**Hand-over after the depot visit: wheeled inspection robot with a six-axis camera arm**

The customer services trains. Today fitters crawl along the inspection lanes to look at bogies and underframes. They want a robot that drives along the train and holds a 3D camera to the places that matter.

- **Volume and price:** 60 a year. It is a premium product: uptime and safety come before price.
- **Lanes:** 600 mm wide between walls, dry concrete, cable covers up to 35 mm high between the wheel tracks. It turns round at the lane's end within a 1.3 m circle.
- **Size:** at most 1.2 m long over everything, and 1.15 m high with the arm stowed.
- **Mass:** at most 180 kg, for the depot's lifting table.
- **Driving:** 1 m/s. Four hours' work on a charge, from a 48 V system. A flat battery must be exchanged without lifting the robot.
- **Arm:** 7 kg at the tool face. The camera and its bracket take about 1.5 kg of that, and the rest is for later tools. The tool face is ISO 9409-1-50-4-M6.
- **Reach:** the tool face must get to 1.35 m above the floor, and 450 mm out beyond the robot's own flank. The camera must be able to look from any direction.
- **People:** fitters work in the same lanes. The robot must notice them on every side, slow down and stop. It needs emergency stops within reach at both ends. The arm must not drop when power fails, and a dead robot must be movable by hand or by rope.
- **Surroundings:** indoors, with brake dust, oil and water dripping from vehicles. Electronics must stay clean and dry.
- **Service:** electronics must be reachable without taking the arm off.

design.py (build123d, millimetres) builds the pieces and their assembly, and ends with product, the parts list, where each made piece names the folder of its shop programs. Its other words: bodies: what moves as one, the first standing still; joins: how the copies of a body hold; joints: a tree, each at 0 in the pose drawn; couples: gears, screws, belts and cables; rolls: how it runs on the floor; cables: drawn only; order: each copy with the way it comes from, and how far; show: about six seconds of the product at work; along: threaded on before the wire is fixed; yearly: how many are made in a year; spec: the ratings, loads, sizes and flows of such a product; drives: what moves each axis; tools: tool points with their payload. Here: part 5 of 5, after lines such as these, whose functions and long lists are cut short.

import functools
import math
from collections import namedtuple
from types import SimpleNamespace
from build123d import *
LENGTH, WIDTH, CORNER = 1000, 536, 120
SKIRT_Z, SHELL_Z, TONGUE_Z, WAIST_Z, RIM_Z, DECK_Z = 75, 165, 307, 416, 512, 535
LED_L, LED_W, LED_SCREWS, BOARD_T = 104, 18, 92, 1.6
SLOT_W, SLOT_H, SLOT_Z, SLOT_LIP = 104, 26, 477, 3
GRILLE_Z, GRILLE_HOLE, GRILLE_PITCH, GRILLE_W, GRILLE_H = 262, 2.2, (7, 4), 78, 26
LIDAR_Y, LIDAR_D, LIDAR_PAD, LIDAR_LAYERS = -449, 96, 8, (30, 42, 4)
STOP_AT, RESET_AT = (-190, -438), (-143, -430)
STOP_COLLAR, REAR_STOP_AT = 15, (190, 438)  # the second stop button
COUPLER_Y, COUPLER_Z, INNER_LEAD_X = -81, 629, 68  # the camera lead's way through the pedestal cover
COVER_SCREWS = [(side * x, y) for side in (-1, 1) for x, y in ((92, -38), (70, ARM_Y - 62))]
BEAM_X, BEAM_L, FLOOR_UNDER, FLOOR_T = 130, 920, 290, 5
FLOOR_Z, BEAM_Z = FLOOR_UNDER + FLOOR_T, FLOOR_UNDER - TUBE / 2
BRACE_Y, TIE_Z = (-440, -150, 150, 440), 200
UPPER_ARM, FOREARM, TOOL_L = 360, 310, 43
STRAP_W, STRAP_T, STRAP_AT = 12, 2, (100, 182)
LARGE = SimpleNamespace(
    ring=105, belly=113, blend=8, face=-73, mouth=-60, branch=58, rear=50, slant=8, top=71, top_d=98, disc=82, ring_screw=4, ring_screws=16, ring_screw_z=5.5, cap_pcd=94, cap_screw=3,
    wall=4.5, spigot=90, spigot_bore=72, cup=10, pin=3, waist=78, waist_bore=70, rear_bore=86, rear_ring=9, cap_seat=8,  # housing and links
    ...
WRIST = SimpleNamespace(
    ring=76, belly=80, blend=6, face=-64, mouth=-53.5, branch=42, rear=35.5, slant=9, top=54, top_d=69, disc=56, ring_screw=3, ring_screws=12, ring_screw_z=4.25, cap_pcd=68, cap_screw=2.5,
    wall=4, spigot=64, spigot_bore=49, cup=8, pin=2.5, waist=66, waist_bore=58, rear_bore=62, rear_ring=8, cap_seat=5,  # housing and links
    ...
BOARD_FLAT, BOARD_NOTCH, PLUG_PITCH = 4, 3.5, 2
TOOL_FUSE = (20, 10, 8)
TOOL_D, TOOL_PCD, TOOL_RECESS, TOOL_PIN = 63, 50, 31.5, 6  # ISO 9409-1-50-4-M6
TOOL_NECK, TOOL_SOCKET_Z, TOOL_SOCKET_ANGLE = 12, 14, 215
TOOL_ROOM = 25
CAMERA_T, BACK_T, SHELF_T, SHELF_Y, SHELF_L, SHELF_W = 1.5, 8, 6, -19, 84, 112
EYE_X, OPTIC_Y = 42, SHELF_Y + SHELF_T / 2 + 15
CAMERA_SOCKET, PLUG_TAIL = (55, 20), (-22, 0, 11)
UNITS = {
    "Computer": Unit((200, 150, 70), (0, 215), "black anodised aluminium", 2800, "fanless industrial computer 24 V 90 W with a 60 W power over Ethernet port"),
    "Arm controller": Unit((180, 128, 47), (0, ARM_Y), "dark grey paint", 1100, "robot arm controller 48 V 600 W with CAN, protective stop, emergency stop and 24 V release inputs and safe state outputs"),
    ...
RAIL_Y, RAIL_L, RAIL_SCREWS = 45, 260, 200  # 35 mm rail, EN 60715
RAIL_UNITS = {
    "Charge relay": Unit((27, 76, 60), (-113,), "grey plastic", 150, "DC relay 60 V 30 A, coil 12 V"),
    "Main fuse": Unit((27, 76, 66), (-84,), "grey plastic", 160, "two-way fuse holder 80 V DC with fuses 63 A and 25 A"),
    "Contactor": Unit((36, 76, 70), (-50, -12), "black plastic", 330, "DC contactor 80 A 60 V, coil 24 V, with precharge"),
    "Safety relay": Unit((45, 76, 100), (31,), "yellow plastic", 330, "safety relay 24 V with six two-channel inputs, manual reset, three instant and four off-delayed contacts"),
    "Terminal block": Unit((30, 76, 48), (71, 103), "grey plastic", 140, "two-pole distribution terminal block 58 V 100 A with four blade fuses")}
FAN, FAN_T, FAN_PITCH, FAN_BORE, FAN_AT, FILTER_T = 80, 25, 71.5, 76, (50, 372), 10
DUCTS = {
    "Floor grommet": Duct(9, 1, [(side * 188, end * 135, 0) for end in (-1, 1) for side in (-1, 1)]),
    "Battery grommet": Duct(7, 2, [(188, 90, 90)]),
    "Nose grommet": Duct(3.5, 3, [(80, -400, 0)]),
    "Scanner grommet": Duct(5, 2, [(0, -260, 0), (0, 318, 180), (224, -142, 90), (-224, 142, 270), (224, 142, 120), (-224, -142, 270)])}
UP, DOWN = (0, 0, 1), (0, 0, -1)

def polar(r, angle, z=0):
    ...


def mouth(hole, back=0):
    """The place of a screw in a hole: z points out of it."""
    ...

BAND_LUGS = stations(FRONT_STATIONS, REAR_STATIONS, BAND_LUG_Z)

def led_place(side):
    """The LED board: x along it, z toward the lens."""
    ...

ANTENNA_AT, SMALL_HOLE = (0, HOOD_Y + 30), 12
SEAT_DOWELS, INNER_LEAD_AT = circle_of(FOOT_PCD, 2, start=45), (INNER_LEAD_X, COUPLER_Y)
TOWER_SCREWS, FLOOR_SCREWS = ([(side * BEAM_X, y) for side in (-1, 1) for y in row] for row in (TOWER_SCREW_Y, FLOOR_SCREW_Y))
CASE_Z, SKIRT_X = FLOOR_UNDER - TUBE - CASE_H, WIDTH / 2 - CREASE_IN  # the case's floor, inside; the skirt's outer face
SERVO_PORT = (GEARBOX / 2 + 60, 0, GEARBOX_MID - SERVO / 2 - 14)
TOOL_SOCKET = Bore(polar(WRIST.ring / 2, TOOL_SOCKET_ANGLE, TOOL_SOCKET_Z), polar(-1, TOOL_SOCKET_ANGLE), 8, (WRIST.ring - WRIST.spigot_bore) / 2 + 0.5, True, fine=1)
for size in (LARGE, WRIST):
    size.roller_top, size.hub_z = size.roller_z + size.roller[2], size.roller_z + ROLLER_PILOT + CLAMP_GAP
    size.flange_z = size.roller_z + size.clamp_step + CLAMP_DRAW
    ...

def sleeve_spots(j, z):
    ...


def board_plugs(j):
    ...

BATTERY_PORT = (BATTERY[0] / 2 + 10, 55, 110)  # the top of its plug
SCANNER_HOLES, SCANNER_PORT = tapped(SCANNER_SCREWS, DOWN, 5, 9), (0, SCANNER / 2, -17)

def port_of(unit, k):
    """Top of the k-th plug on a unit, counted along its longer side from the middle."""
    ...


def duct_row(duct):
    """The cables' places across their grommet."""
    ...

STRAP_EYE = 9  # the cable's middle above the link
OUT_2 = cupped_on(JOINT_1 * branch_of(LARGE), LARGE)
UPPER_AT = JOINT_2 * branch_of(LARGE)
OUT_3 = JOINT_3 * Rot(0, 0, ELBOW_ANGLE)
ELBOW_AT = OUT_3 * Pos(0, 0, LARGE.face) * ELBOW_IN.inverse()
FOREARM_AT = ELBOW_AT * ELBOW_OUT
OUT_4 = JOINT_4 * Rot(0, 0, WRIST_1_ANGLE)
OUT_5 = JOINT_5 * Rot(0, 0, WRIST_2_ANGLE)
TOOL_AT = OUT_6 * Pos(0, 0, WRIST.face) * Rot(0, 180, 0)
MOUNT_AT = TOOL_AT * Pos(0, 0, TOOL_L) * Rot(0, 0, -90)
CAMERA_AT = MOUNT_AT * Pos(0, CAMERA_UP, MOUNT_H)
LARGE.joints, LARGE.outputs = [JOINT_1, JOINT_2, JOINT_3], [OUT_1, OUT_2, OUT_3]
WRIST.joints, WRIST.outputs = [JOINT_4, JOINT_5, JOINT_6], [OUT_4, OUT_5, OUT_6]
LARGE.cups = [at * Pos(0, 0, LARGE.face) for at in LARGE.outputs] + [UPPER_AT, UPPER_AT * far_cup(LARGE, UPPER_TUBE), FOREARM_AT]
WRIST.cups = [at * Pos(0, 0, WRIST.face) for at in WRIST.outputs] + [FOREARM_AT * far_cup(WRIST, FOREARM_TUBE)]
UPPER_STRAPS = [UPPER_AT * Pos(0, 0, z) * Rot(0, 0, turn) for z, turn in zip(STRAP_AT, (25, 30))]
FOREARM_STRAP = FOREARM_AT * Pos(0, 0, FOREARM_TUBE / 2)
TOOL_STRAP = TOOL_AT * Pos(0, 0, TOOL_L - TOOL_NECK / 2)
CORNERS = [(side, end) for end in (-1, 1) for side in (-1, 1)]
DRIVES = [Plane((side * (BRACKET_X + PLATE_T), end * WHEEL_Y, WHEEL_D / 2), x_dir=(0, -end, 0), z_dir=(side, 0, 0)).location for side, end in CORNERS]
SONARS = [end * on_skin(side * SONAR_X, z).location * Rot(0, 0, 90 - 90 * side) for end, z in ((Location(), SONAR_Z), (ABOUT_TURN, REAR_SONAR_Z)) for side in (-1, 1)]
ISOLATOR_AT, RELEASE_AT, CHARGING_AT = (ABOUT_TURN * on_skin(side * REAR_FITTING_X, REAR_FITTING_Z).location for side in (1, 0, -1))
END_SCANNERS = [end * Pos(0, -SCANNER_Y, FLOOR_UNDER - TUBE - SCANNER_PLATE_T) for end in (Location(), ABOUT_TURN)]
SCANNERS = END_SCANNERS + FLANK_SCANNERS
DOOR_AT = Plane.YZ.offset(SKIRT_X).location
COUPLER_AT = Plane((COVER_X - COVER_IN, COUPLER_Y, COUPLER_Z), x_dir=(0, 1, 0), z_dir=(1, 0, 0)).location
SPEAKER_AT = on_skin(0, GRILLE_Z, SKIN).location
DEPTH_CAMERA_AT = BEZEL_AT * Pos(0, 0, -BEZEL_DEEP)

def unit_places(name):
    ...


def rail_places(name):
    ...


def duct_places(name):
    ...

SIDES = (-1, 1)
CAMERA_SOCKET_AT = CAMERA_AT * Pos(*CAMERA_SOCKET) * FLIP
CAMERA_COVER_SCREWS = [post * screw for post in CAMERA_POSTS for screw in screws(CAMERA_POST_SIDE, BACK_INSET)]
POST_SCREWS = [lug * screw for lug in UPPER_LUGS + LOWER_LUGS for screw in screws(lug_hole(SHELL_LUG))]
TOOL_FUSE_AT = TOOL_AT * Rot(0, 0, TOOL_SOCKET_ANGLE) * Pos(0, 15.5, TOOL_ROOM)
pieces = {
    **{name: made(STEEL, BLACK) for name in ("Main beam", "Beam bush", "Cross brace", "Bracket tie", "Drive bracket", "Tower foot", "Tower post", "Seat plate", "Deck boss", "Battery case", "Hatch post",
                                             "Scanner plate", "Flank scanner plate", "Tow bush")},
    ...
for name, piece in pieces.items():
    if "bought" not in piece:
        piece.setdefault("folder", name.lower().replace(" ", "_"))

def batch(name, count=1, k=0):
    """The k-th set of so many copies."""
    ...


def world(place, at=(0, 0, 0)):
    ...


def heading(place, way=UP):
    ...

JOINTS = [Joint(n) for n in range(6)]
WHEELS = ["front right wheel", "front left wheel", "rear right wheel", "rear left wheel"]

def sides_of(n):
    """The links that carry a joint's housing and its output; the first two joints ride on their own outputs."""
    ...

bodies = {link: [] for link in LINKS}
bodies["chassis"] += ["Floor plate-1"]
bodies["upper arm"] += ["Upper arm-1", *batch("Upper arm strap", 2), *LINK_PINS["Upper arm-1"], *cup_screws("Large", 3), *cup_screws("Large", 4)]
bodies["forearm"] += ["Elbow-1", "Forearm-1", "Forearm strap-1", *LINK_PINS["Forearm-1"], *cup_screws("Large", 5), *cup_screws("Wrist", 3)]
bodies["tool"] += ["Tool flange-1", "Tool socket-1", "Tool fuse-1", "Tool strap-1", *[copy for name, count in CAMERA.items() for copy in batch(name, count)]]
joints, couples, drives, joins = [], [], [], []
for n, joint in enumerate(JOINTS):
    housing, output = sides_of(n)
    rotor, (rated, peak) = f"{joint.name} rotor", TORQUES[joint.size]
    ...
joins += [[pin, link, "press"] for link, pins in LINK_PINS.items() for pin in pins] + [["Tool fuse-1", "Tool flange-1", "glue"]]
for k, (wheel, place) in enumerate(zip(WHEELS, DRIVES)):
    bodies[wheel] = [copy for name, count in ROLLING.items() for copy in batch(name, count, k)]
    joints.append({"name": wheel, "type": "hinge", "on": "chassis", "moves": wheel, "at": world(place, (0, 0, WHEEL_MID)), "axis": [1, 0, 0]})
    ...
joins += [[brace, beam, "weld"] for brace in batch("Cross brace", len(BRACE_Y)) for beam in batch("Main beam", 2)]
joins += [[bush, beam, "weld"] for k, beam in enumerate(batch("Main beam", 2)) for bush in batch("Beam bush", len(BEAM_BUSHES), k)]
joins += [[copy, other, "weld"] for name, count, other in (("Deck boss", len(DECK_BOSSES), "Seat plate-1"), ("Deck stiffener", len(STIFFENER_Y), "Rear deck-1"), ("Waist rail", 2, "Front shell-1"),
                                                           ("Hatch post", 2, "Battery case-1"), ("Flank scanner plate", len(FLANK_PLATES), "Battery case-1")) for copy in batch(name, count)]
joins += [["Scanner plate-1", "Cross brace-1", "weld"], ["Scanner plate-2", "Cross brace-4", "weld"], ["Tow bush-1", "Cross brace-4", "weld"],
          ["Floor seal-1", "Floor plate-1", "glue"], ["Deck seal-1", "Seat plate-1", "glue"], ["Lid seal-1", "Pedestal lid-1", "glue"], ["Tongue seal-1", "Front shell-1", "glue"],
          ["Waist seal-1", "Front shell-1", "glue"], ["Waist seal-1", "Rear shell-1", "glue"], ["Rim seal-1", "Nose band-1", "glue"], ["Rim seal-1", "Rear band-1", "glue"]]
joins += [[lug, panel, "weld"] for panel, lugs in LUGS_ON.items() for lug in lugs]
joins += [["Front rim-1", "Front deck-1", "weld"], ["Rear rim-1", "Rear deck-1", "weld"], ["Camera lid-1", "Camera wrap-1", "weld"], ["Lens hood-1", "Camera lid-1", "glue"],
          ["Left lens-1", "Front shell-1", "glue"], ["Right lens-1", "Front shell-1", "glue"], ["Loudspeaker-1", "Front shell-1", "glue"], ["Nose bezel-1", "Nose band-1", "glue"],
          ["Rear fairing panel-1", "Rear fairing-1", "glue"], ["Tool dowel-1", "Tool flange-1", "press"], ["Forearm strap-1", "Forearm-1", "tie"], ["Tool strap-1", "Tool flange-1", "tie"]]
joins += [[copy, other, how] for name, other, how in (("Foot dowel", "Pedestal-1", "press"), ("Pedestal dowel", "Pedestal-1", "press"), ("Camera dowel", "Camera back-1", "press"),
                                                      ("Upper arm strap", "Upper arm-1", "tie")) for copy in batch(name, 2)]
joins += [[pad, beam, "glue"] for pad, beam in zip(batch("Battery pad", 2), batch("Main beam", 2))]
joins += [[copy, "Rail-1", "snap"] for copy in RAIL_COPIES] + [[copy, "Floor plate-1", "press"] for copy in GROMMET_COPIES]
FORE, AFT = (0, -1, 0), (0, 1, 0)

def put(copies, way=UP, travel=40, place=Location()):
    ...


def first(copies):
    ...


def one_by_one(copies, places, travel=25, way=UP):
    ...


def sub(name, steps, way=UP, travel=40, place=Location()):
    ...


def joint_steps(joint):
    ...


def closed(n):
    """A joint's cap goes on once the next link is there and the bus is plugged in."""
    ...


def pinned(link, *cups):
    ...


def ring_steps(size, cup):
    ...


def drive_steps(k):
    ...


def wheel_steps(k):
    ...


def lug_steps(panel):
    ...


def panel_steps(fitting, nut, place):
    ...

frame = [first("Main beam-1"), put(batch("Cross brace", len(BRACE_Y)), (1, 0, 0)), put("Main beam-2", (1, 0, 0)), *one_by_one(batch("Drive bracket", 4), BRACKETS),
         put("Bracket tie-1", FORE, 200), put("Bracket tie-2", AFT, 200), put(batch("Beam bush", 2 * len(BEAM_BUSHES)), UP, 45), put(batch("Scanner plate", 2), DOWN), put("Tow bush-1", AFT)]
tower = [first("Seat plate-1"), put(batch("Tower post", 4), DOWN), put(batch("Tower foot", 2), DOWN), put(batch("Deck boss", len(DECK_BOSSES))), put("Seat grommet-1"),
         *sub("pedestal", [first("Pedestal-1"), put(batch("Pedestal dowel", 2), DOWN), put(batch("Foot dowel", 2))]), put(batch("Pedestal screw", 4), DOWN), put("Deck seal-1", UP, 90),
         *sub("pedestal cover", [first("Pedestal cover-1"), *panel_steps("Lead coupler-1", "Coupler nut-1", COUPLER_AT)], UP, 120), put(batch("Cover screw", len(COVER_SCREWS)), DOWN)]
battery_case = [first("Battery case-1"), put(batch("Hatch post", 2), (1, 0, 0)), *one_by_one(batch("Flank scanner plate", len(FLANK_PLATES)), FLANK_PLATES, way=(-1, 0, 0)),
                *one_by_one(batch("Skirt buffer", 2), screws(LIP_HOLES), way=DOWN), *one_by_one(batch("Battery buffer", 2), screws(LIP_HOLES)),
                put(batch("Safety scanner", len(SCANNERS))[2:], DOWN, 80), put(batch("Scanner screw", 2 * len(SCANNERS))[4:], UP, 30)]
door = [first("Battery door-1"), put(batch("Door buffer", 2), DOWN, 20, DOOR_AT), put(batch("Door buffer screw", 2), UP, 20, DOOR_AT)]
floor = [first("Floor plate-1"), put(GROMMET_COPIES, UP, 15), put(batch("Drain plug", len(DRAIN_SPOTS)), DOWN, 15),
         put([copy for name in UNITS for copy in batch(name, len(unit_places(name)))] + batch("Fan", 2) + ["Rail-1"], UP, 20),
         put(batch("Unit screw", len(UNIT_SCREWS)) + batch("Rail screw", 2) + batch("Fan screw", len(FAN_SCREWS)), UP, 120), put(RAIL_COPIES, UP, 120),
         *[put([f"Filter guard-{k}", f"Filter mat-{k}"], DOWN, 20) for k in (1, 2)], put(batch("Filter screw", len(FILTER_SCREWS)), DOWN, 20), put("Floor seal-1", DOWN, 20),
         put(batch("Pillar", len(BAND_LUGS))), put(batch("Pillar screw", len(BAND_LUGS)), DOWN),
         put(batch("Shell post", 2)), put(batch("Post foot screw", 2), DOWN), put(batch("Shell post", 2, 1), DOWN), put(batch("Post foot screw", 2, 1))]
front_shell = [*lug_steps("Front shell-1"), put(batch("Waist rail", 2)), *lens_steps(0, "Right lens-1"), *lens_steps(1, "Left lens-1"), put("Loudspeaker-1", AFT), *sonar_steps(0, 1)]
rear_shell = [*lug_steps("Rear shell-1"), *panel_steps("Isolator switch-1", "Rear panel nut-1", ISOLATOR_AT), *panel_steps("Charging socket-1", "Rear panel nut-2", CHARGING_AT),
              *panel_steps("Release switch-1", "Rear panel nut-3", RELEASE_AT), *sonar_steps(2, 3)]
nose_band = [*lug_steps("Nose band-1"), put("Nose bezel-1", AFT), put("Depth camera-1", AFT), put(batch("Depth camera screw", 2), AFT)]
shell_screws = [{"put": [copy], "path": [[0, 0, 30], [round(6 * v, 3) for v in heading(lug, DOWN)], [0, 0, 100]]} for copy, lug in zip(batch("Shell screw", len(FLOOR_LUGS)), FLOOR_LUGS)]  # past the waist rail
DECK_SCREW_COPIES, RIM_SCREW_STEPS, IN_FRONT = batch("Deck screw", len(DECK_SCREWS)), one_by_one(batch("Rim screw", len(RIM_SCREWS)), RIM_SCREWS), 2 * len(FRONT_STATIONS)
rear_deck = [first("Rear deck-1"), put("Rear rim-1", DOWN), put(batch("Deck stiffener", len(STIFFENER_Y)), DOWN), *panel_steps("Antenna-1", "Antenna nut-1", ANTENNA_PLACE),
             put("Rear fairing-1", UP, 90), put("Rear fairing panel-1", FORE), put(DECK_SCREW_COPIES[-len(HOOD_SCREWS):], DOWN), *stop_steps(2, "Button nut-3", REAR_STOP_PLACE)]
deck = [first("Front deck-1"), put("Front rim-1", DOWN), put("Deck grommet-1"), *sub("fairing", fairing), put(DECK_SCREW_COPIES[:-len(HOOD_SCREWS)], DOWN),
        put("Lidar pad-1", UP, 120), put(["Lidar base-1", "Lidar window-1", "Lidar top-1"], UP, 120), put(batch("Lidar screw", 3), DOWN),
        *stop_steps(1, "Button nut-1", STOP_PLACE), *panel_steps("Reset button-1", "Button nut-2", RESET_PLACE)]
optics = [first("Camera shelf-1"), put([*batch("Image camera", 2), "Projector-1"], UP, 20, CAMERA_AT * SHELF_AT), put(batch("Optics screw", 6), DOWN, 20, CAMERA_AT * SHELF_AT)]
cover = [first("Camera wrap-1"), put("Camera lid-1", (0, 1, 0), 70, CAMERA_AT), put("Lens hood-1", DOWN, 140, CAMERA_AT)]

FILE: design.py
camera = [first("Camera back-1"), put(batch("Camera dowel", 2), DOWN, 20, CAMERA_AT), put("Camera processor-1", UP, 20, CAMERA_AT), put(batch("Processor screw", 2), UP, 20, CAMERA_AT), *panel_steps("Camera socket-1", "Camera socket nut-1", CAMERA_SOCKET_AT),
          *sub("optics", optics, UP, 30, CAMERA_AT), put(batch("Shelf screw", 2), DOWN, 50, CAMERA_AT), put(batch("Camera post", 2), UP, 30, CAMERA_AT), put(batch("Camera post screw", 2), DOWN, 30, CAMERA_AT),
          *sub("camera cover", cover, UP, 145, CAMERA_AT), *one_by_one(batch("Camera cover screw", 2), CAMERA_COVER_SCREWS)]


def fitted(n, way, place):
    return sub(JOINTS[n].name, joint_steps(JOINTS[n]), way, 15, place)


tool = [first("Tool flange-1"), put("Tool socket-1", UP, 15, TOOL_AT * mouth(TOOL_SOCKET)), put("Tool fuse-1", DOWN, 40, TOOL_AT), put("Tool dowel-1", UP, 15, TOOL_AT)]
arm = [{"group": "J1", "steps": joint_steps(JOINTS[0])}, first("@J1"), *fitted(1, UP, OUT_2), *ring_steps("Large", 1), *closed(0), *pinned("Upper arm-1", *LARGE.cups[3:5]), *ring_steps("Large", 3),
       *fitted(2, UP, UPPER_AT), *ring_steps("Large", 4), *closed(1), put("Elbow-1", DOWN, 15, OUT_3), *ring_steps("Large", 2), *pinned("Forearm-1", LARGE.cups[5], WRIST.cups[3]), *ring_steps("Large", 5),
       *fitted(3, UP, FOREARM_AT), *ring_steps("Wrist", 3), *closed(2), *fitted(4, DOWN, OUT_4), *ring_steps("Wrist", 0), *closed(3), *fitted(5, DOWN, OUT_5), *ring_steps("Wrist", 1), *closed(4),
       *sub("tool flange", tool, UP, 15, TOOL_AT), *ring_steps("Wrist", 2), *closed(5)]
order = [*frame, put(batch("Battery pad", 2), DOWN), put(batch("Safety scanner", 2), DOWN), put(batch("Scanner screw", 4), UP, 60), *[step for k in range(4) for step in drive_steps(k)],
         *sub("floor", floor), put(batch("Floor screw", len(FLOOR_SCREWS)), UP, 120), *sub("tower", tower, UP, 120), put(batch("Tower screw", len(TOWER_SCREWS)), UP, 40),
         put("Foot-1", UP, 70), put(batch("Foot screw", 4), UP, 90), *sub("pedestal lid", [first("Pedestal lid-1"), put("Lid seal-1", DOWN)]), put(batch("Lid screw", len(COVER_SCREWS))),
         *sub("battery case", battery_case, DOWN, 190), put(batch("Battery case screw", 4), DOWN, 30),
         *sub("front shell", front_shell, FORE, 900), *sub("rear shell", rear_shell, AFT, 150), *shell_screws, *one_by_one(batch("Post lug screw", len(POST_SCREWS)), POST_SCREWS), put("Towing eye-1", AFT),
         *[step for k in range(4) for step in wheel_steps(k)], put("Tongue seal-1", UP, 25), put("Waist seal-1", UP, 380),
         *sub("nose band", nose_band, FORE, 170), *sub("rear band", lug_steps("Rear band-1"), UP, 260), put(batch("Band screw", len(BAND_LUGS)), UP, 50), put("Rim seal-1", UP, 250),
         *sub("arm", arm, UP, 20), *ring_steps("Large", 0),
         {"group": "front deck", "steps": deck}, {"put": ["@front deck"], "path": [[0, 0, 45], [0, -360, 0]]}, put(batch("Boss screw", 2), UP, 100), *RIM_SCREW_STEPS[:IN_FRONT],
         put("Camera mount-1", UP, 20, MOUNT_AT), put(batch("Mount screw", 4), UP, 50, MOUNT_AT), *sub("camera", camera, UP, 30, CAMERA_AT), put(batch("Camera screw", 2), DOWN, 25, MOUNT_AT),
         *[{"put": [strap], "in_place": "tied"} for strap in (*batch("Upper arm strap", 2), "Forearm strap-1", "Tool strap-1")],
         {"group": "rear deck", "steps": rear_deck}, {"put": ["@rear deck"], "path": [[0, 0, 30], [0, LENGTH, 0]]}, *RIM_SCREW_STEPS[IN_FRONT:],
         put("Battery-1", UP, 490, DOOR_AT), *sub("battery door", door, UP, 60, DOOR_AT), put(batch("Door screw", 4), UP, 25, DOOR_AT)]


# ---------------------------------------------------------------- cables

def cable(d, colour, points):
    """A cable along (body, corner) points, its corners rounded to a little over three diameters."""
    owners, corners = [body for body, _ in points], [Vector(at) for _, at in points]
    legs = [b - a for a, b in zip(corners, corners[1:])]
    ways = [leg.normalized() for leg in legs]
    cuts = [0] + [3.2 * d * math.tan(math.radians(a.get_angle(b)) / 2) for a, b in zip(ways, ways[1:])] + [0]
    through = []
    for k, (leg, way) in enumerate(zip(legs, ways)):
        share = min(1, leg.length / max(cuts[k] + cuts[k + 1], 1e-6))
        through.append((owners[k], corners[k] + way * cuts[k] * share, way))
        if leg.length - cuts[k] - cuts[k + 1] > 0.5:
            through.append((owners[k + 1], corners[k + 1] - way * cuts[k + 1], way))
    return drawn(d, colour, through)


def drawn(d, colour, through):
    return {"d": d, "finish": f"{colour} rubber", "through": [[body, [round(v, 2) for v in at], [round(v, 4) for v in way]] for body, at, way in through]}


def on(body, place, *points):
    return [(body, world(place, at)) for at in points]


def socket(name, k, copy=0, aside=0):
    unit, places = (UNITS[name], unit_places(name)) if name in UNITS else (RAIL_UNITS[name], rail_places(name))
    return tuple(world(places[copy] * Pos(aside, 0), port_of(unit, k)))


def lead(d, colour, start, height, *rest):
    """Up from a socket on the floor plate, then on through corners; those of two numbers lie at that height."""
    return cable(d, colour, [("chassis", at) for at in (start, *[(*at, height)[:3] for at in (start[:2], *rest)])])


def jumper(d, colour, start, height, end, *via):
    return lead(d, colour, start, height, *via, end[:2], end)


def duct_hole(name, copy=0, k=0):
    """Where the k-th cable passes its grommet."""
    return tuple(world(duct_places(name)[copy], (duct_row(DUCTS[name])[k], 0, 0))[:2])


def battery_lead(side, colour, end, height):
    (x, y, z), duct = Vector(BATTERY_PORT) + (0, side * 9, CASE_Z), duct_hole("Battery grommet", k=side > 0)
    return lead(DUCTS["Battery grommet"].d, colour, end, height, duct, (*duct, FLOOR_UNDER - 24), (x, y, FLOOR_UNDER - 24), (x, y, z))


def wheel_lead(k):
    side, end = CORNERS[k]
    (x, y, z), duct = world(DRIVES[k], SERVO_PORT), duct_hole("Floor grommet", k)
    return lead(DUCTS["Floor grommet"].d, "black", socket("Wheel driver", 5 * end, side < 0), 435, duct, (*duct, TIE_Z), (x - side * 32, y, TIE_Z), (x - side * 32, y, z), (x, y, z))


def scanner_lead(n, k, start, height, *via):
    """To the n-th scanner: its supply and safe signals (k = 0), or its Ethernet. On the flanks it passes over the scanner's plate."""
    grommet, duct = DUCTS["Scanner grommet"], duct_hole("Scanner grommet", n, k)
    port = SCANNERS[n] * Pos(SCANNER_PORT) * Pos(duct_row(grommet)[k], 0)
    corners = [world(port, at) for at in [(0, 20, 37), (0, 20, 0)] * (n >= len(END_SCANNERS)) + [(0, 0, 0)]]
    return lead(grommet.d, ("yellow", "blue")[k], start, height, *via, duct, (*duct, corners[0][2]), *corners)


def under_nose(k, colour, start, height, z, *corners):
    """Down through the floor at the nose, and on at the height z."""
    duct = duct_hole("Nose grommet", k=k)
    return lead(DUCTS["Nose grommet"].d, colour, start, height, duct, *[(*at, z)[:3] for at in (duct, *corners)])


def nose_leads(side):
    """To a light and an ultrasonic sensor."""
    light, (x, y, z) = world(led_place(side), (0, 0, -6)), world(SONARS[side > 0], (0, 0, -22))
    past_scanner = [(duct_hole("Nose grommet")[0], y + 25)] * (side < 0)
    return [*[lead(1.6, colour, socket("Motion controller", 5 * side, aside=k), light[2], (light[0] + k, light[1] + 25), (light[0] + k, *light[1:])) for k, colour in ((-1, "red"), (1, "black"))],
            under_nose(1 + side, "grey", socket("Motion controller", 4 * side), 352, z, *past_scanner, (x, y + 25), (x, y))]


CORE, CAN_PAIR, THIN_PAIR = 1.5, 1.5, 1  # a core of 0.5 mm2 (AWG 20, PTFE), a twisted pair for CAN, one for a brake or thermistor


def pin_of(j, name, k=None):
    """Where a core leaves a plug on the board; without k, the plug's middle."""
    plug = board_plugs(j)[name]
    aside = 0 if k is None else (k - (plug.ways - 1) / 2) * PLUG_PITCH
    return Vector(plug.x, plug.y, j.board_z + BOARD_T + 1) + polar(aside, plug.facing + 90)


def through_tube(n, name, k=None):
    """A core of the bus from its plug down the hollow axis."""
    j, (housing, output) = JOINTS[n].j, sides_of(n)
    pin = pin_of(j, name, k)
    x, y, z = pin + polar(abs(board_plugs(j)[name].x + board_plugs(j)[name].y) - 1, board_plugs(j)[name].facing)
    return on(housing, JOINTS[n].place, pin, (x, y, z)) + on(output, JOINTS[n].place, (x, y, j.face + j.cup))


def through_branch(n, name, k=None):
    """A core of the bus from its plug past the board's flat and, in a slack bow, out through the branch."""
    j, (housing, _) = JOINTS[n].j, sides_of(n)
    (_, y, z), x, knee = pin_of(j, name, k), j.board / 2 - 2, j.shield_end + 5.5
    beside = x + 7
    return on(housing, JOINTS[n].place, pin_of(j, name, k), (x, y, z + 2), (x, y, knee), (beside, y, knee - 7), (beside, y + math.copysign(5, y), knee / 2 - 3), (beside, y / 2, 0), (j.branch + j.cup + 5, y / 2, 0))


def bus(ways, route):
    """Loose cores, which take a joint's half turn each way as a gentle lay; route gives the corners of one."""
    return [cable(CORE, "red" if k < ways / 2 else "black", route("power", k)) for k in range(ways)] + [cable(CAN_PAIR, "violet", route("CAN", None))]


def from_base(kind, k):
    route = through_tube(0, f"axis {kind}", k)[::-1]
    return [("chassis", (*route[0][1][:2], socket("Arm controller", 0)[2])), *route]


def across_elbow(kind, k):
    route = through_tube(2, "wrist power" if kind == "power" else "axis CAN", k)
    x, y, _ = (ELBOW_AT.inverse() * Pos(route[-1][1])).position
    return route + on("forearm", ELBOW_AT, (x, y, y)) + through_branch(3, f"branch {kind}", k)[::-1]


def to_tool(kind, k):
    """The live core goes to the fuse."""
    route, turn = through_tube(5, f"axis {kind}", k), TOOL_AT * Rot(0, 0, TOOL_SOCKET_ANGLE)
    x, y, _ = (turn.inverse() * Pos(route[-1][1])).position
    if k == 0:
        return route + on("tool", turn, (x, y, 6)) + on("tool", TOOL_FUSE_AT, (-6, 0, 6 - TOOL_ROOM), (-6, 0, -TOOL_FUSE[2]))
    return route + on("tool", turn, (x, y, TOOL_SOCKET_Z), (14, -1.5 if k else 0, TOOL_SOCKET_Z), (WRIST.ring / 2 - 9, -1.5 if k else 0, TOOL_SOCKET_Z))


def joint_leads(n):
    """Three cores through each sleeve, round the board's edge to the motor's plug; the thermistor's and the brake's pairs through its notches."""
    j, (housing, _) = JOINTS[n].j, sides_of(n)
    (*sleeves, (x, y, head)), r, top = sleeve_spots(j, j.stack_top + j.winding), j.board / 2, pin_of(j, "motor").Z
    leads, low = [], top - 6.4 * CORE
    for k in range(3 * len(sleeves)):
        (u, v, _), pin = Vector(sleeves[k // 3]) + polar(0.9, (120, 0, 240)[k % 3]), pin_of(j, "motor", k)
        leads.append((CORE, "red", (u, v, head), (u, v, low), (-r - 4.5, pin.Y, low), (-r - 4.5, pin.Y, top), pin))
    leads += [(THIN_PAIR, "white", (x, y, head), (x, y, j.shield_end + 5), (x, r - 3, j.shield_end + 11), (x, r - 3, top), pin_of(j, "thermistor")),
              (THIN_PAIR, "yellow", (0, -j.brake / 2, j.brake_top - 4), (0, 2 - r, j.brake_top - 4), (0, 2 - r, top), pin_of(j, "brake"))]
    return [cable(d, colour, on(housing, JOINTS[n].place, *corners)) for d, colour, *corners in leads]


COIL_D, COIL_PITCH, CAMERA_LEAD = 14, 8, 5.5


def smooth(owners, points):
    path = Edge.make_spline([Vector(at) for at in points])
    return [(body, Vector(at), path.tangent_at(Vector(at))) for body, at in zip(owners, points)]


def coiled(start_body, end_body, points):
    """Wound about a line through points."""
    path = Edge.make_spline([Vector(at) for at in points])
    count, through = 4 * round(path.length / COIL_PITCH), []
    out = (path % 0).cross(Vector(UP)).normalized()
    for k in range(2, count - 1):
        along = path % (k / count)
        out = (out - along * out.dot(along)).normalized()
        spoke = out * math.cos(k * math.pi / 2) + along.cross(out) * math.sin(k * math.pi / 2)
        through.append((start_body if 2 * k < count else end_body, path @ (k / count) + spoke * COIL_D / 2, (along.cross(spoke) * math.pi * COIL_D + along * COIL_PITCH).normalized()))
    return through


def eye(place, d, body, way=1):
    """Through the eye of a strap."""
    return [(body, Vector(world(place, (d / 2 + STRAP_EYE, 0, way * z))), Vector(heading(place)) * way) for z in (-STRAP_W / 2, STRAP_W / 2)]


def camera_lead():
    """From the coupler to the camera. The coil behind the wrist holds 0.9 m of lead for the half turns of J4 to J6."""
    return drawn(CAMERA_LEAD, "black", [
        ("chassis", world(COUPLER_AT, PLUG_TAIL), heading(COUPLER_AT, (-1, 0, 0))), *smooth(["chassis"] * 5, [(129, -140, 640), (122, -172, 668), (78, -205, 696), (20, -236, 711), (-35, -272, 722)]),
        *coiled("shoulder", "upper arm", [(-52, -281, 727), (-75, -277, 743), (-105, -248, 770), (-135, -199, 789), (-150, -139, 793), (-162, -85, 784), (-176, -55, 762), (-188, -42, 734)]),
        *smooth(["upper arm"] * 2, [(-187, -28, 732), (-179, -14, 738)]), *eye(UPPER_STRAPS[0], LARGE.waist, "upper arm"), *eye(UPPER_STRAPS[1], LARGE.waist, "upper arm"), *smooth(["upper arm"] * 3, [(-180, 112, 736), (-186, 120, 708), (-180, 121, 675)]),
        *coiled("upper arm", "forearm", [(-172, 120, 655), (-150, 77, 649), (-120, 24, 660), (-75, 30, 680), (-60, 72, 723)]),
        *smooth(["forearm"] * 2, [(-54, 86, 749), (-48, 79, 783)]), *eye(FOREARM_STRAP, WRIST.waist, "forearm"),
        *coiled("forearm", "wrist 2", [(-44, 22, 832), (-50, 2, 870), (-52, -22, 916), (-56, -70, 966)]),
        *smooth(["wrist 2", "wrist 2", "wrist 2", "tool"], [(-64, -92, 980), (-80, -132, 1004), (-98, -172, 998), (-85, -207, 955)]),
        *eye(TOOL_STRAP, TOOL_D, "tool"), ("tool", world(CAMERA_SOCKET_AT, PLUG_TAIL), heading(CAMERA_SOCKET_AT, (1, 0, 0)))])

# Rails
#   48 V   battery, 40 Ah: 63 A fuse, isolator, first terminal block; 16 mm2 cores. It feeds contactor 1 and, through 10 A fuses, both converters.
#          Charging: socket, charge relay, 25 A fuse, battery; back by the first terminal block. The socket is dead until the charger closes the relay through its pilot contacts.
#   48 V   drives: contactors 1 and 2 in series, second terminal block; 40 A fuse and 6 mm2 to each wheel driver (motors 2 x 30 A peak), 15 A and 4 mm2 to the arm controller,
#          7.5 A and 2.5 mm2 to the brake resistor (6.3 A rms at its rating; 10 A if its chopper sticks).
#   48 V   arm bus: the controller holds it to 10 A, and 12.5 A for seconds; two cores of 0.5 mm2 a pole as far as J3. A 6.3 A fuse on J3's board feeds the wrist, on one such core a pole,
#          and the controller keeps the wrist under 5 A. A 2 A fuse feeds the tool socket. Each plug contact bears 6.5 A.
#   24 V   converter, 12.5 A: computer with the arm camera 5 A, motion controller with lights 0.8 A, safety relay with contactor coils and wheel brakes 2 A,
#          safety controller with six scanners 1.8 A, fans 0.2 A, release battery 0.5 A.
#   24 V   release battery, 5 A: the key switch alone.
#   12 V   converter, 5 A: router with the lidar 1.9 A; inertial unit and ultrasonic sensors, through the motion controller, 0.4 A.
# Drivers and inputs
#   Each wheel servo, its brake and its encoder: one hybrid cable from the dual wheel driver on its side. CAN comes from the motion controller, the brakes' 24 V and the torque enable from the safety relay.
#   Each arm motor (0.14 N m/A), its thermistor, its brake (24 V by pulses) and both encoder rings: the board in that joint. J1 to J3: 12.5 A rated and 18.7 A peak, on three cores and contacts a phase;
#   J4 to J6: 3 A and 5.7 A, on one. The bus of 48 V and CAN runs from the arm controller from board to board, and ends at the tool socket; its plugs pass through the cable tubes.
#   The six safety scanners (supply, safe outputs, warning output, choice of field set): safety controller; their Ethernet: router, so that the computer steers round what they see.
#   The safety controller reads speed and direction from both wheel drivers and the arm's state from the arm controller, and picks the fields: ahead or astern by speed,
#   all round for a turn or a working arm, and narrow between the walls of a pit. A warning field makes the motion controller slow down. A protective field makes wheel drivers and arm controller
#   ramp down and hold on their motors (stop category 2): no brake closes, and the robot goes on 2 s after the field is clear, or backs away under the other direction's fields.
#   Both stop buttons, the charging plug's pilot loop, the brake resistor's thermal switch, the safety controller's fault output (a ramp not kept) and the reset button: safety relay.
#   Its instant contacts start the same ramps; 0.7 s later it drops both contactors, the wheel brakes' supply and the torque enables, so that all ten brakes close at rest (stop category 1).
#   Only a loss of power closes them at speed: J2's reducer then takes about 240 N m of its 369 momentary.
#   Key switch, held left: the wheel drivers open their brakes without torque, and the robot is pushed or towed. Held right: the arm controller puts 24 V on the bus,
#   and the joints open their brakes with the windings shorted, so that the arm can be moved by hand and sinks only slowly. Both work with the stop latched and the main battery flat.
#   Lights, loudspeaker, ultrasonic sensors and inertial unit: motion controller. Depth camera (USB) and arm camera (Ethernet with power, by the coupler): computer. Lidar and antenna: router.
#   Fans: 24 V converter. One blows into the sealed bay and the other out of it, each through its filter.
ISOLATOR_END, CHARGING_END, RELEASE_END = world(ISOLATOR_AT, (0, 0, -46)), world(CHARGING_AT, (0, 0, -24)), world(RELEASE_AT, (0, 0, -40))
SPEAKER_END, DEPTH_END = world(SPEAKER_AT, (0, 0, -16)), world(DEPTH_CAMERA_AT, (30, 0, -25))


def rear_lead(d, colour, start, height, end, aside=0, up=0, via=()):
    x, y, z = Vector(end) + (aside, 0, up)
    return lead(d, colour, start, height, *via, (x, y - 26), (x, y - 26, z), (x, y, z))


def deck_lead(d, start, height, at, under, *via):
    return lead(d, "grey", start, height, *via, at, (*at, under))


cables = [
    battery_lead(-1, "red", socket("Main fuse", 3), 432), battery_lead(1, "black", socket("Terminal block", 3), 380),
    rear_lead(7, "red", socket("Main fuse", -3), 425, ISOLATOR_END, -4.5), rear_lead(7, "red", socket("Terminal block", 2), 435, ISOLATOR_END, 4.5),
    jumper(4.5, "red", socket("Main fuse", 0), 390, socket("Charge relay", -1)), rear_lead(4.5, "red", socket("Charge relay", 3), 445, CHARGING_END, -4, 3),
    rear_lead(4.5, "black", socket("Terminal block", -2), 450, CHARGING_END, 4, 3), rear_lead(3, "grey", socket("Charge relay", 1), 455, CHARGING_END, -3, -5),
    rear_lead(3, "yellow", socket("Safety relay", 1, aside=11), 465, CHARGING_END, 3, -5),
    jumper(4, "black", socket("Converter 24 V", 2), 420, socket("Release battery", -2)), rear_lead(4, "black", socket("Release battery", 2), 410, RELEASE_END, -4, 4),
    *[rear_lead(3, "orange", socket("Wheel driver", 3, side < 0), 440, RELEASE_END, 4 * side, -4, [(side * 188, 300)]) for side in SIDES], rear_lead(4, "orange", socket("Arm controller", -5), 475, RELEASE_END, 4, 4),
    *[rear_lead(3.5, "grey", socket("Motion controller", 4 * side, aside=-4 * side), 458, world(SONARS[2 + (side < 0)], (0, 0, -22)), via=[(side * 95, -100), (side * 95, 300)]) for side in SIDES],
    jumper(7, "red", socket("Terminal block", -3), 430, socket("Contactor", -3)), jumper(7, "red", socket("Contactor", 3), 396, socket("Contactor", -1, 1)),
    jumper(7, "red", socket("Contactor", 3, 1), 430, socket("Terminal block", 3, 1)), jumper(7, "black", socket("Terminal block", 1), 374, socket("Terminal block", -3, 1)),
    jumper(6, "black", socket("Terminal block", 0), 420, socket("Converter 24 V", -4)), jumper(6, "black", socket("Terminal block", -1), 455, socket("Converter 12 V", -4)),
    jumper(9, "black", socket("Terminal block", 1, 1), 445, socket("Wheel driver", 2)), jumper(9, "black", socket("Terminal block", -1, 1), 465, socket("Wheel driver", 2, 1)),
    jumper(8, "black", socket("Terminal block", -2, 1), 400, socket("Arm controller", 5)), jumper(6, "black", socket("Terminal block", 0, 1), 385, socket("Brake resistor", 0), (85, -130), (165, -175)),
    *[wheel_lead(k) for k in range(4)],
    jumper(5, "black", socket("Converter 24 V", -2), 416, socket("Computer", 4)), jumper(5, "black", socket("Converter 24 V", 0), 475, socket("Motion controller", 3), (60, 0)),
    jumper(4, "black", socket("Converter 24 V", -1), 440, socket("Safety relay", 3)),
    *[jumper(2.5, "black", socket("Converter 24 V", 3 + (side > 0)), 410, (side * FAN_AT[0], FAN_AT[1] - FAN / 2 + 1, FLOOR_Z + FAN_T)) for side in SIDES],
    jumper(4, "black", socket("Converter 12 V", -2), 480, socket("Router", 4)), jumper(4, "black", socket("Converter 12 V", 0), 470, socket("Motion controller", -3), (-60, 0)),
    *[jumper(3, "yellow", socket("Safety relay", 2 - copy), 414, socket("Contactor", 1, copy)) for copy in (0, 1)], jumper(4, "yellow", socket("Safety relay", -1), 418, socket("Arm controller", 3)),
    *[jumper(3, "yellow", socket("Safety relay", 0, aside=4 * side), 455, socket("Wheel driver", 0, side < 0), (side * 110, RAIL_Y)) for side in SIDES],
    deck_lead(5, socket("Safety relay", -3), 450, STOP_AT, DECK_Z - 42, (-40, -270)), deck_lead(3, socket("Safety relay", -2), 460, RESET_AT, DECK_Z - 30, (-30, -270)),
    deck_lead(5, socket("Safety relay", 3, aside=11), 452, REAR_STOP_AT, DECK_Z - 42), jumper(3, "yellow", socket("Safety relay", -2, aside=11), 420, socket("Brake resistor", 2), (90, -140), (170, -165)),
    scanner_lead(0, 0, socket("Safety controller", -4), 470, (40, 0)), scanner_lead(0, 1, socket("Router", -3), 420, (-165, -275), (-90, -275)),
    scanner_lead(1, 0, socket("Safety controller", -1), 398), scanner_lead(1, 1, socket("Router", -2), 488, (-172, -180), (-172, 0)),
    scanner_lead(2, 0, socket("Safety controller", -3), 482, (212, 200), (212, -100)), scanner_lead(2, 1, socket("Router", -1), 500, (-165, -185), (165, -185)),
    scanner_lead(3, 0, socket("Safety controller", -2), 482), scanner_lead(3, 1, socket("Router", 3), 446, (-212, -160), (-212, 100)),
    scanner_lead(4, 0, socket("Safety controller", 4, aside=3), 442, (212, 380)), scanner_lead(4, 1, socket("Router", 1, aside=3), 432, (-165, -195), (165, -195), (205, -150), (205, 100)),
    scanner_lead(5, 0, socket("Safety controller", 4, aside=-3), 489, (-205, 330), (-212, -100)), scanner_lead(5, 1, socket("Router", 1, aside=-3), 410),
    jumper(4, "black", socket("Converter 24 V", 1), 428, socket("Safety controller", -5)), jumper(4, "yellow", socket("Safety controller", 0), 460, socket("Safety relay", 2, aside=11)),
    jumper(3, "yellow", socket("Safety controller", 1), 495, socket("Motion controller", 0, aside=4), (30, 0)), jumper(4, "yellow", socket("Safety controller", 2), 488, socket("Arm controller", 2)),
    *[jumper(4, "yellow", socket("Safety controller", 4 + side), 500, socket("Wheel driver", 1, side < 0), (side * 160, 90)) for side in SIDES],
    *[jumper(5, "violet", socket("Motion controller", 2 * side), 425, socket("Wheel driver", -2, side < 0), (side * 215, -280), (side * 215, -90)) for side in SIDES],
    jumper(3, "grey", socket("Motion controller", 0), 352, socket("Inertial unit", 0)), *nose_leads(-1), *nose_leads(1),
    under_nose(1, "white", socket("Motion controller", 1), 362, 235, (duct_hole("Nose grommet", k=1)[0], SPEAKER_END[1] + 12), (0, SPEAKER_END[1] + 12), (0, SPEAKER_END[1] + 12, GRILLE_Z), SPEAKER_END),
    jumper(5, "blue", socket("Computer", -1), 440, socket("Motion controller", -1)), jumper(5, "blue", socket("Computer", -3), 410, socket("Arm controller", -3)),
    jumper(5, "blue", socket("Computer", -5), 485, socket("Router", 2), (-70, -130), (-165, -165)), lead(4, "grey", socket("Computer", 2), SLOT_Z, DEPTH_END),
    lead(5, "grey", socket("Router", -4), 505, (0, LIDAR_Y + 40), (0, LIDAR_Y), (0, LIDAR_Y, DECK_Z + LIDAR_PAD)), deck_lead(3, socket("Router", 0), 495, ANTENNA_AT, DECK_Z - 14, (-188, 0)),
    *bus(LARGE.bus_ways, from_base), *bus(LARGE.bus_ways, lambda kind, k: through_branch(0, f"branch {kind}", k)[:-1] + through_tube(1, f"axis {kind}", k)[::-1]),
    *bus(LARGE.bus_ways, lambda kind, k: through_branch(1, f"branch {kind}", k) + through_branch(2, f"branch {kind}", k)[::-1]), *bus(WRIST.bus_ways, across_elbow),
    *[core for n in (3, 4) for core in bus(WRIST.bus_ways, lambda kind, k: through_tube(n, f"axis {kind}", k) + through_branch(n + 1, f"branch {kind}", k)[-2::-1])], *bus(WRIST.bus_ways, to_tool),
    cable(CORE, "red", on("tool", TOOL_FUSE_AT, (TOOL_FUSE[0] / 2, 0, -5), (15.5, 0, -5), (15.5, -14, TOOL_SOCKET_Z - TOOL_ROOM), (WRIST.ring / 2 - 9, -14, TOOL_SOCKET_Z - TOOL_ROOM))),
    *[joint_lead for n in range(6) for joint_lead in joint_leads(n)],
    *[cable(2.5, "black", on("tool", CAMERA_AT, (x, OPTIC_Y + 6, BACK_T + 28), (x, OPTIC_Y + 6, BACK_T + 19), (x / 4 - 12, 14, BACK_T + 19), (x / 4 - 12, 14, BACK_T + 10))) for x in (-EYE_X, 0, EYE_X)],
    cable(2.5, "black", on("tool", CAMERA_AT, (*CAMERA_SOCKET, 14), (*CAMERA_SOCKET, 28), (4, CAMERA_SOCKET[1], 28), (4, CAMERA_SOCKET[1], BACK_T + 10))),
    lead(CAMERA_LEAD, "black", socket("Computer", 5), 490, INNER_LEAD_AT, (*INNER_LEAD_AT, COUPLER_Z), world(COUPLER_AT, (0, 0, -14))), camera_lead()]

product = {
    "name": "Wheeled train inspection robot with a six-axis camera arm",
    "yearly": 60,
    "pieces": pieces, "bodies": bodies, "joins": joins, "joints": joints, "couples": couples, "drives": drives, "cables": cables, "order": order,
    "rolls": {"along": list(FORE), "wheels": [[wheel, f"Tyre-{k + 1}"] for k, wheel in enumerate(WHEELS)]},
    "tools": [{"on": "Tool flange-1", "at": world(TOOL_AT, (0, 0, TOOL_L)), "payload_kg": 5.5}],  # 7 kg with the camera and its mount
    "spec": {"grams": 146000, "volts": 48, "run_hours": 4, "mates": [["Tool flange-1", "PCD 50"]]},
    "show": [{"light": True, "move": {"roll": 400}, "seconds": 1},
             {"move": {"J2": 75, "J3": -95, "J4": -10}, "seconds": 1},
             {"move": {"J1": -95, "J2": 150, "J3": -95, "J4": -95, "J5": 25}, "seconds": 1.2},
             {"move": {"J1": -75, "J5": -30, "J6": 90, "roll": 700}, "seconds": 1},
             {"move": {"J1": -60, "J2": 105, "J3": -180, "J4": -10, "J5": 0, "J6": 0}, "seconds": 1.2},
             {"move": {"J1": 0, "J2": 0, "J3": 0, "J4": 0}, "seconds": 1.4}]}
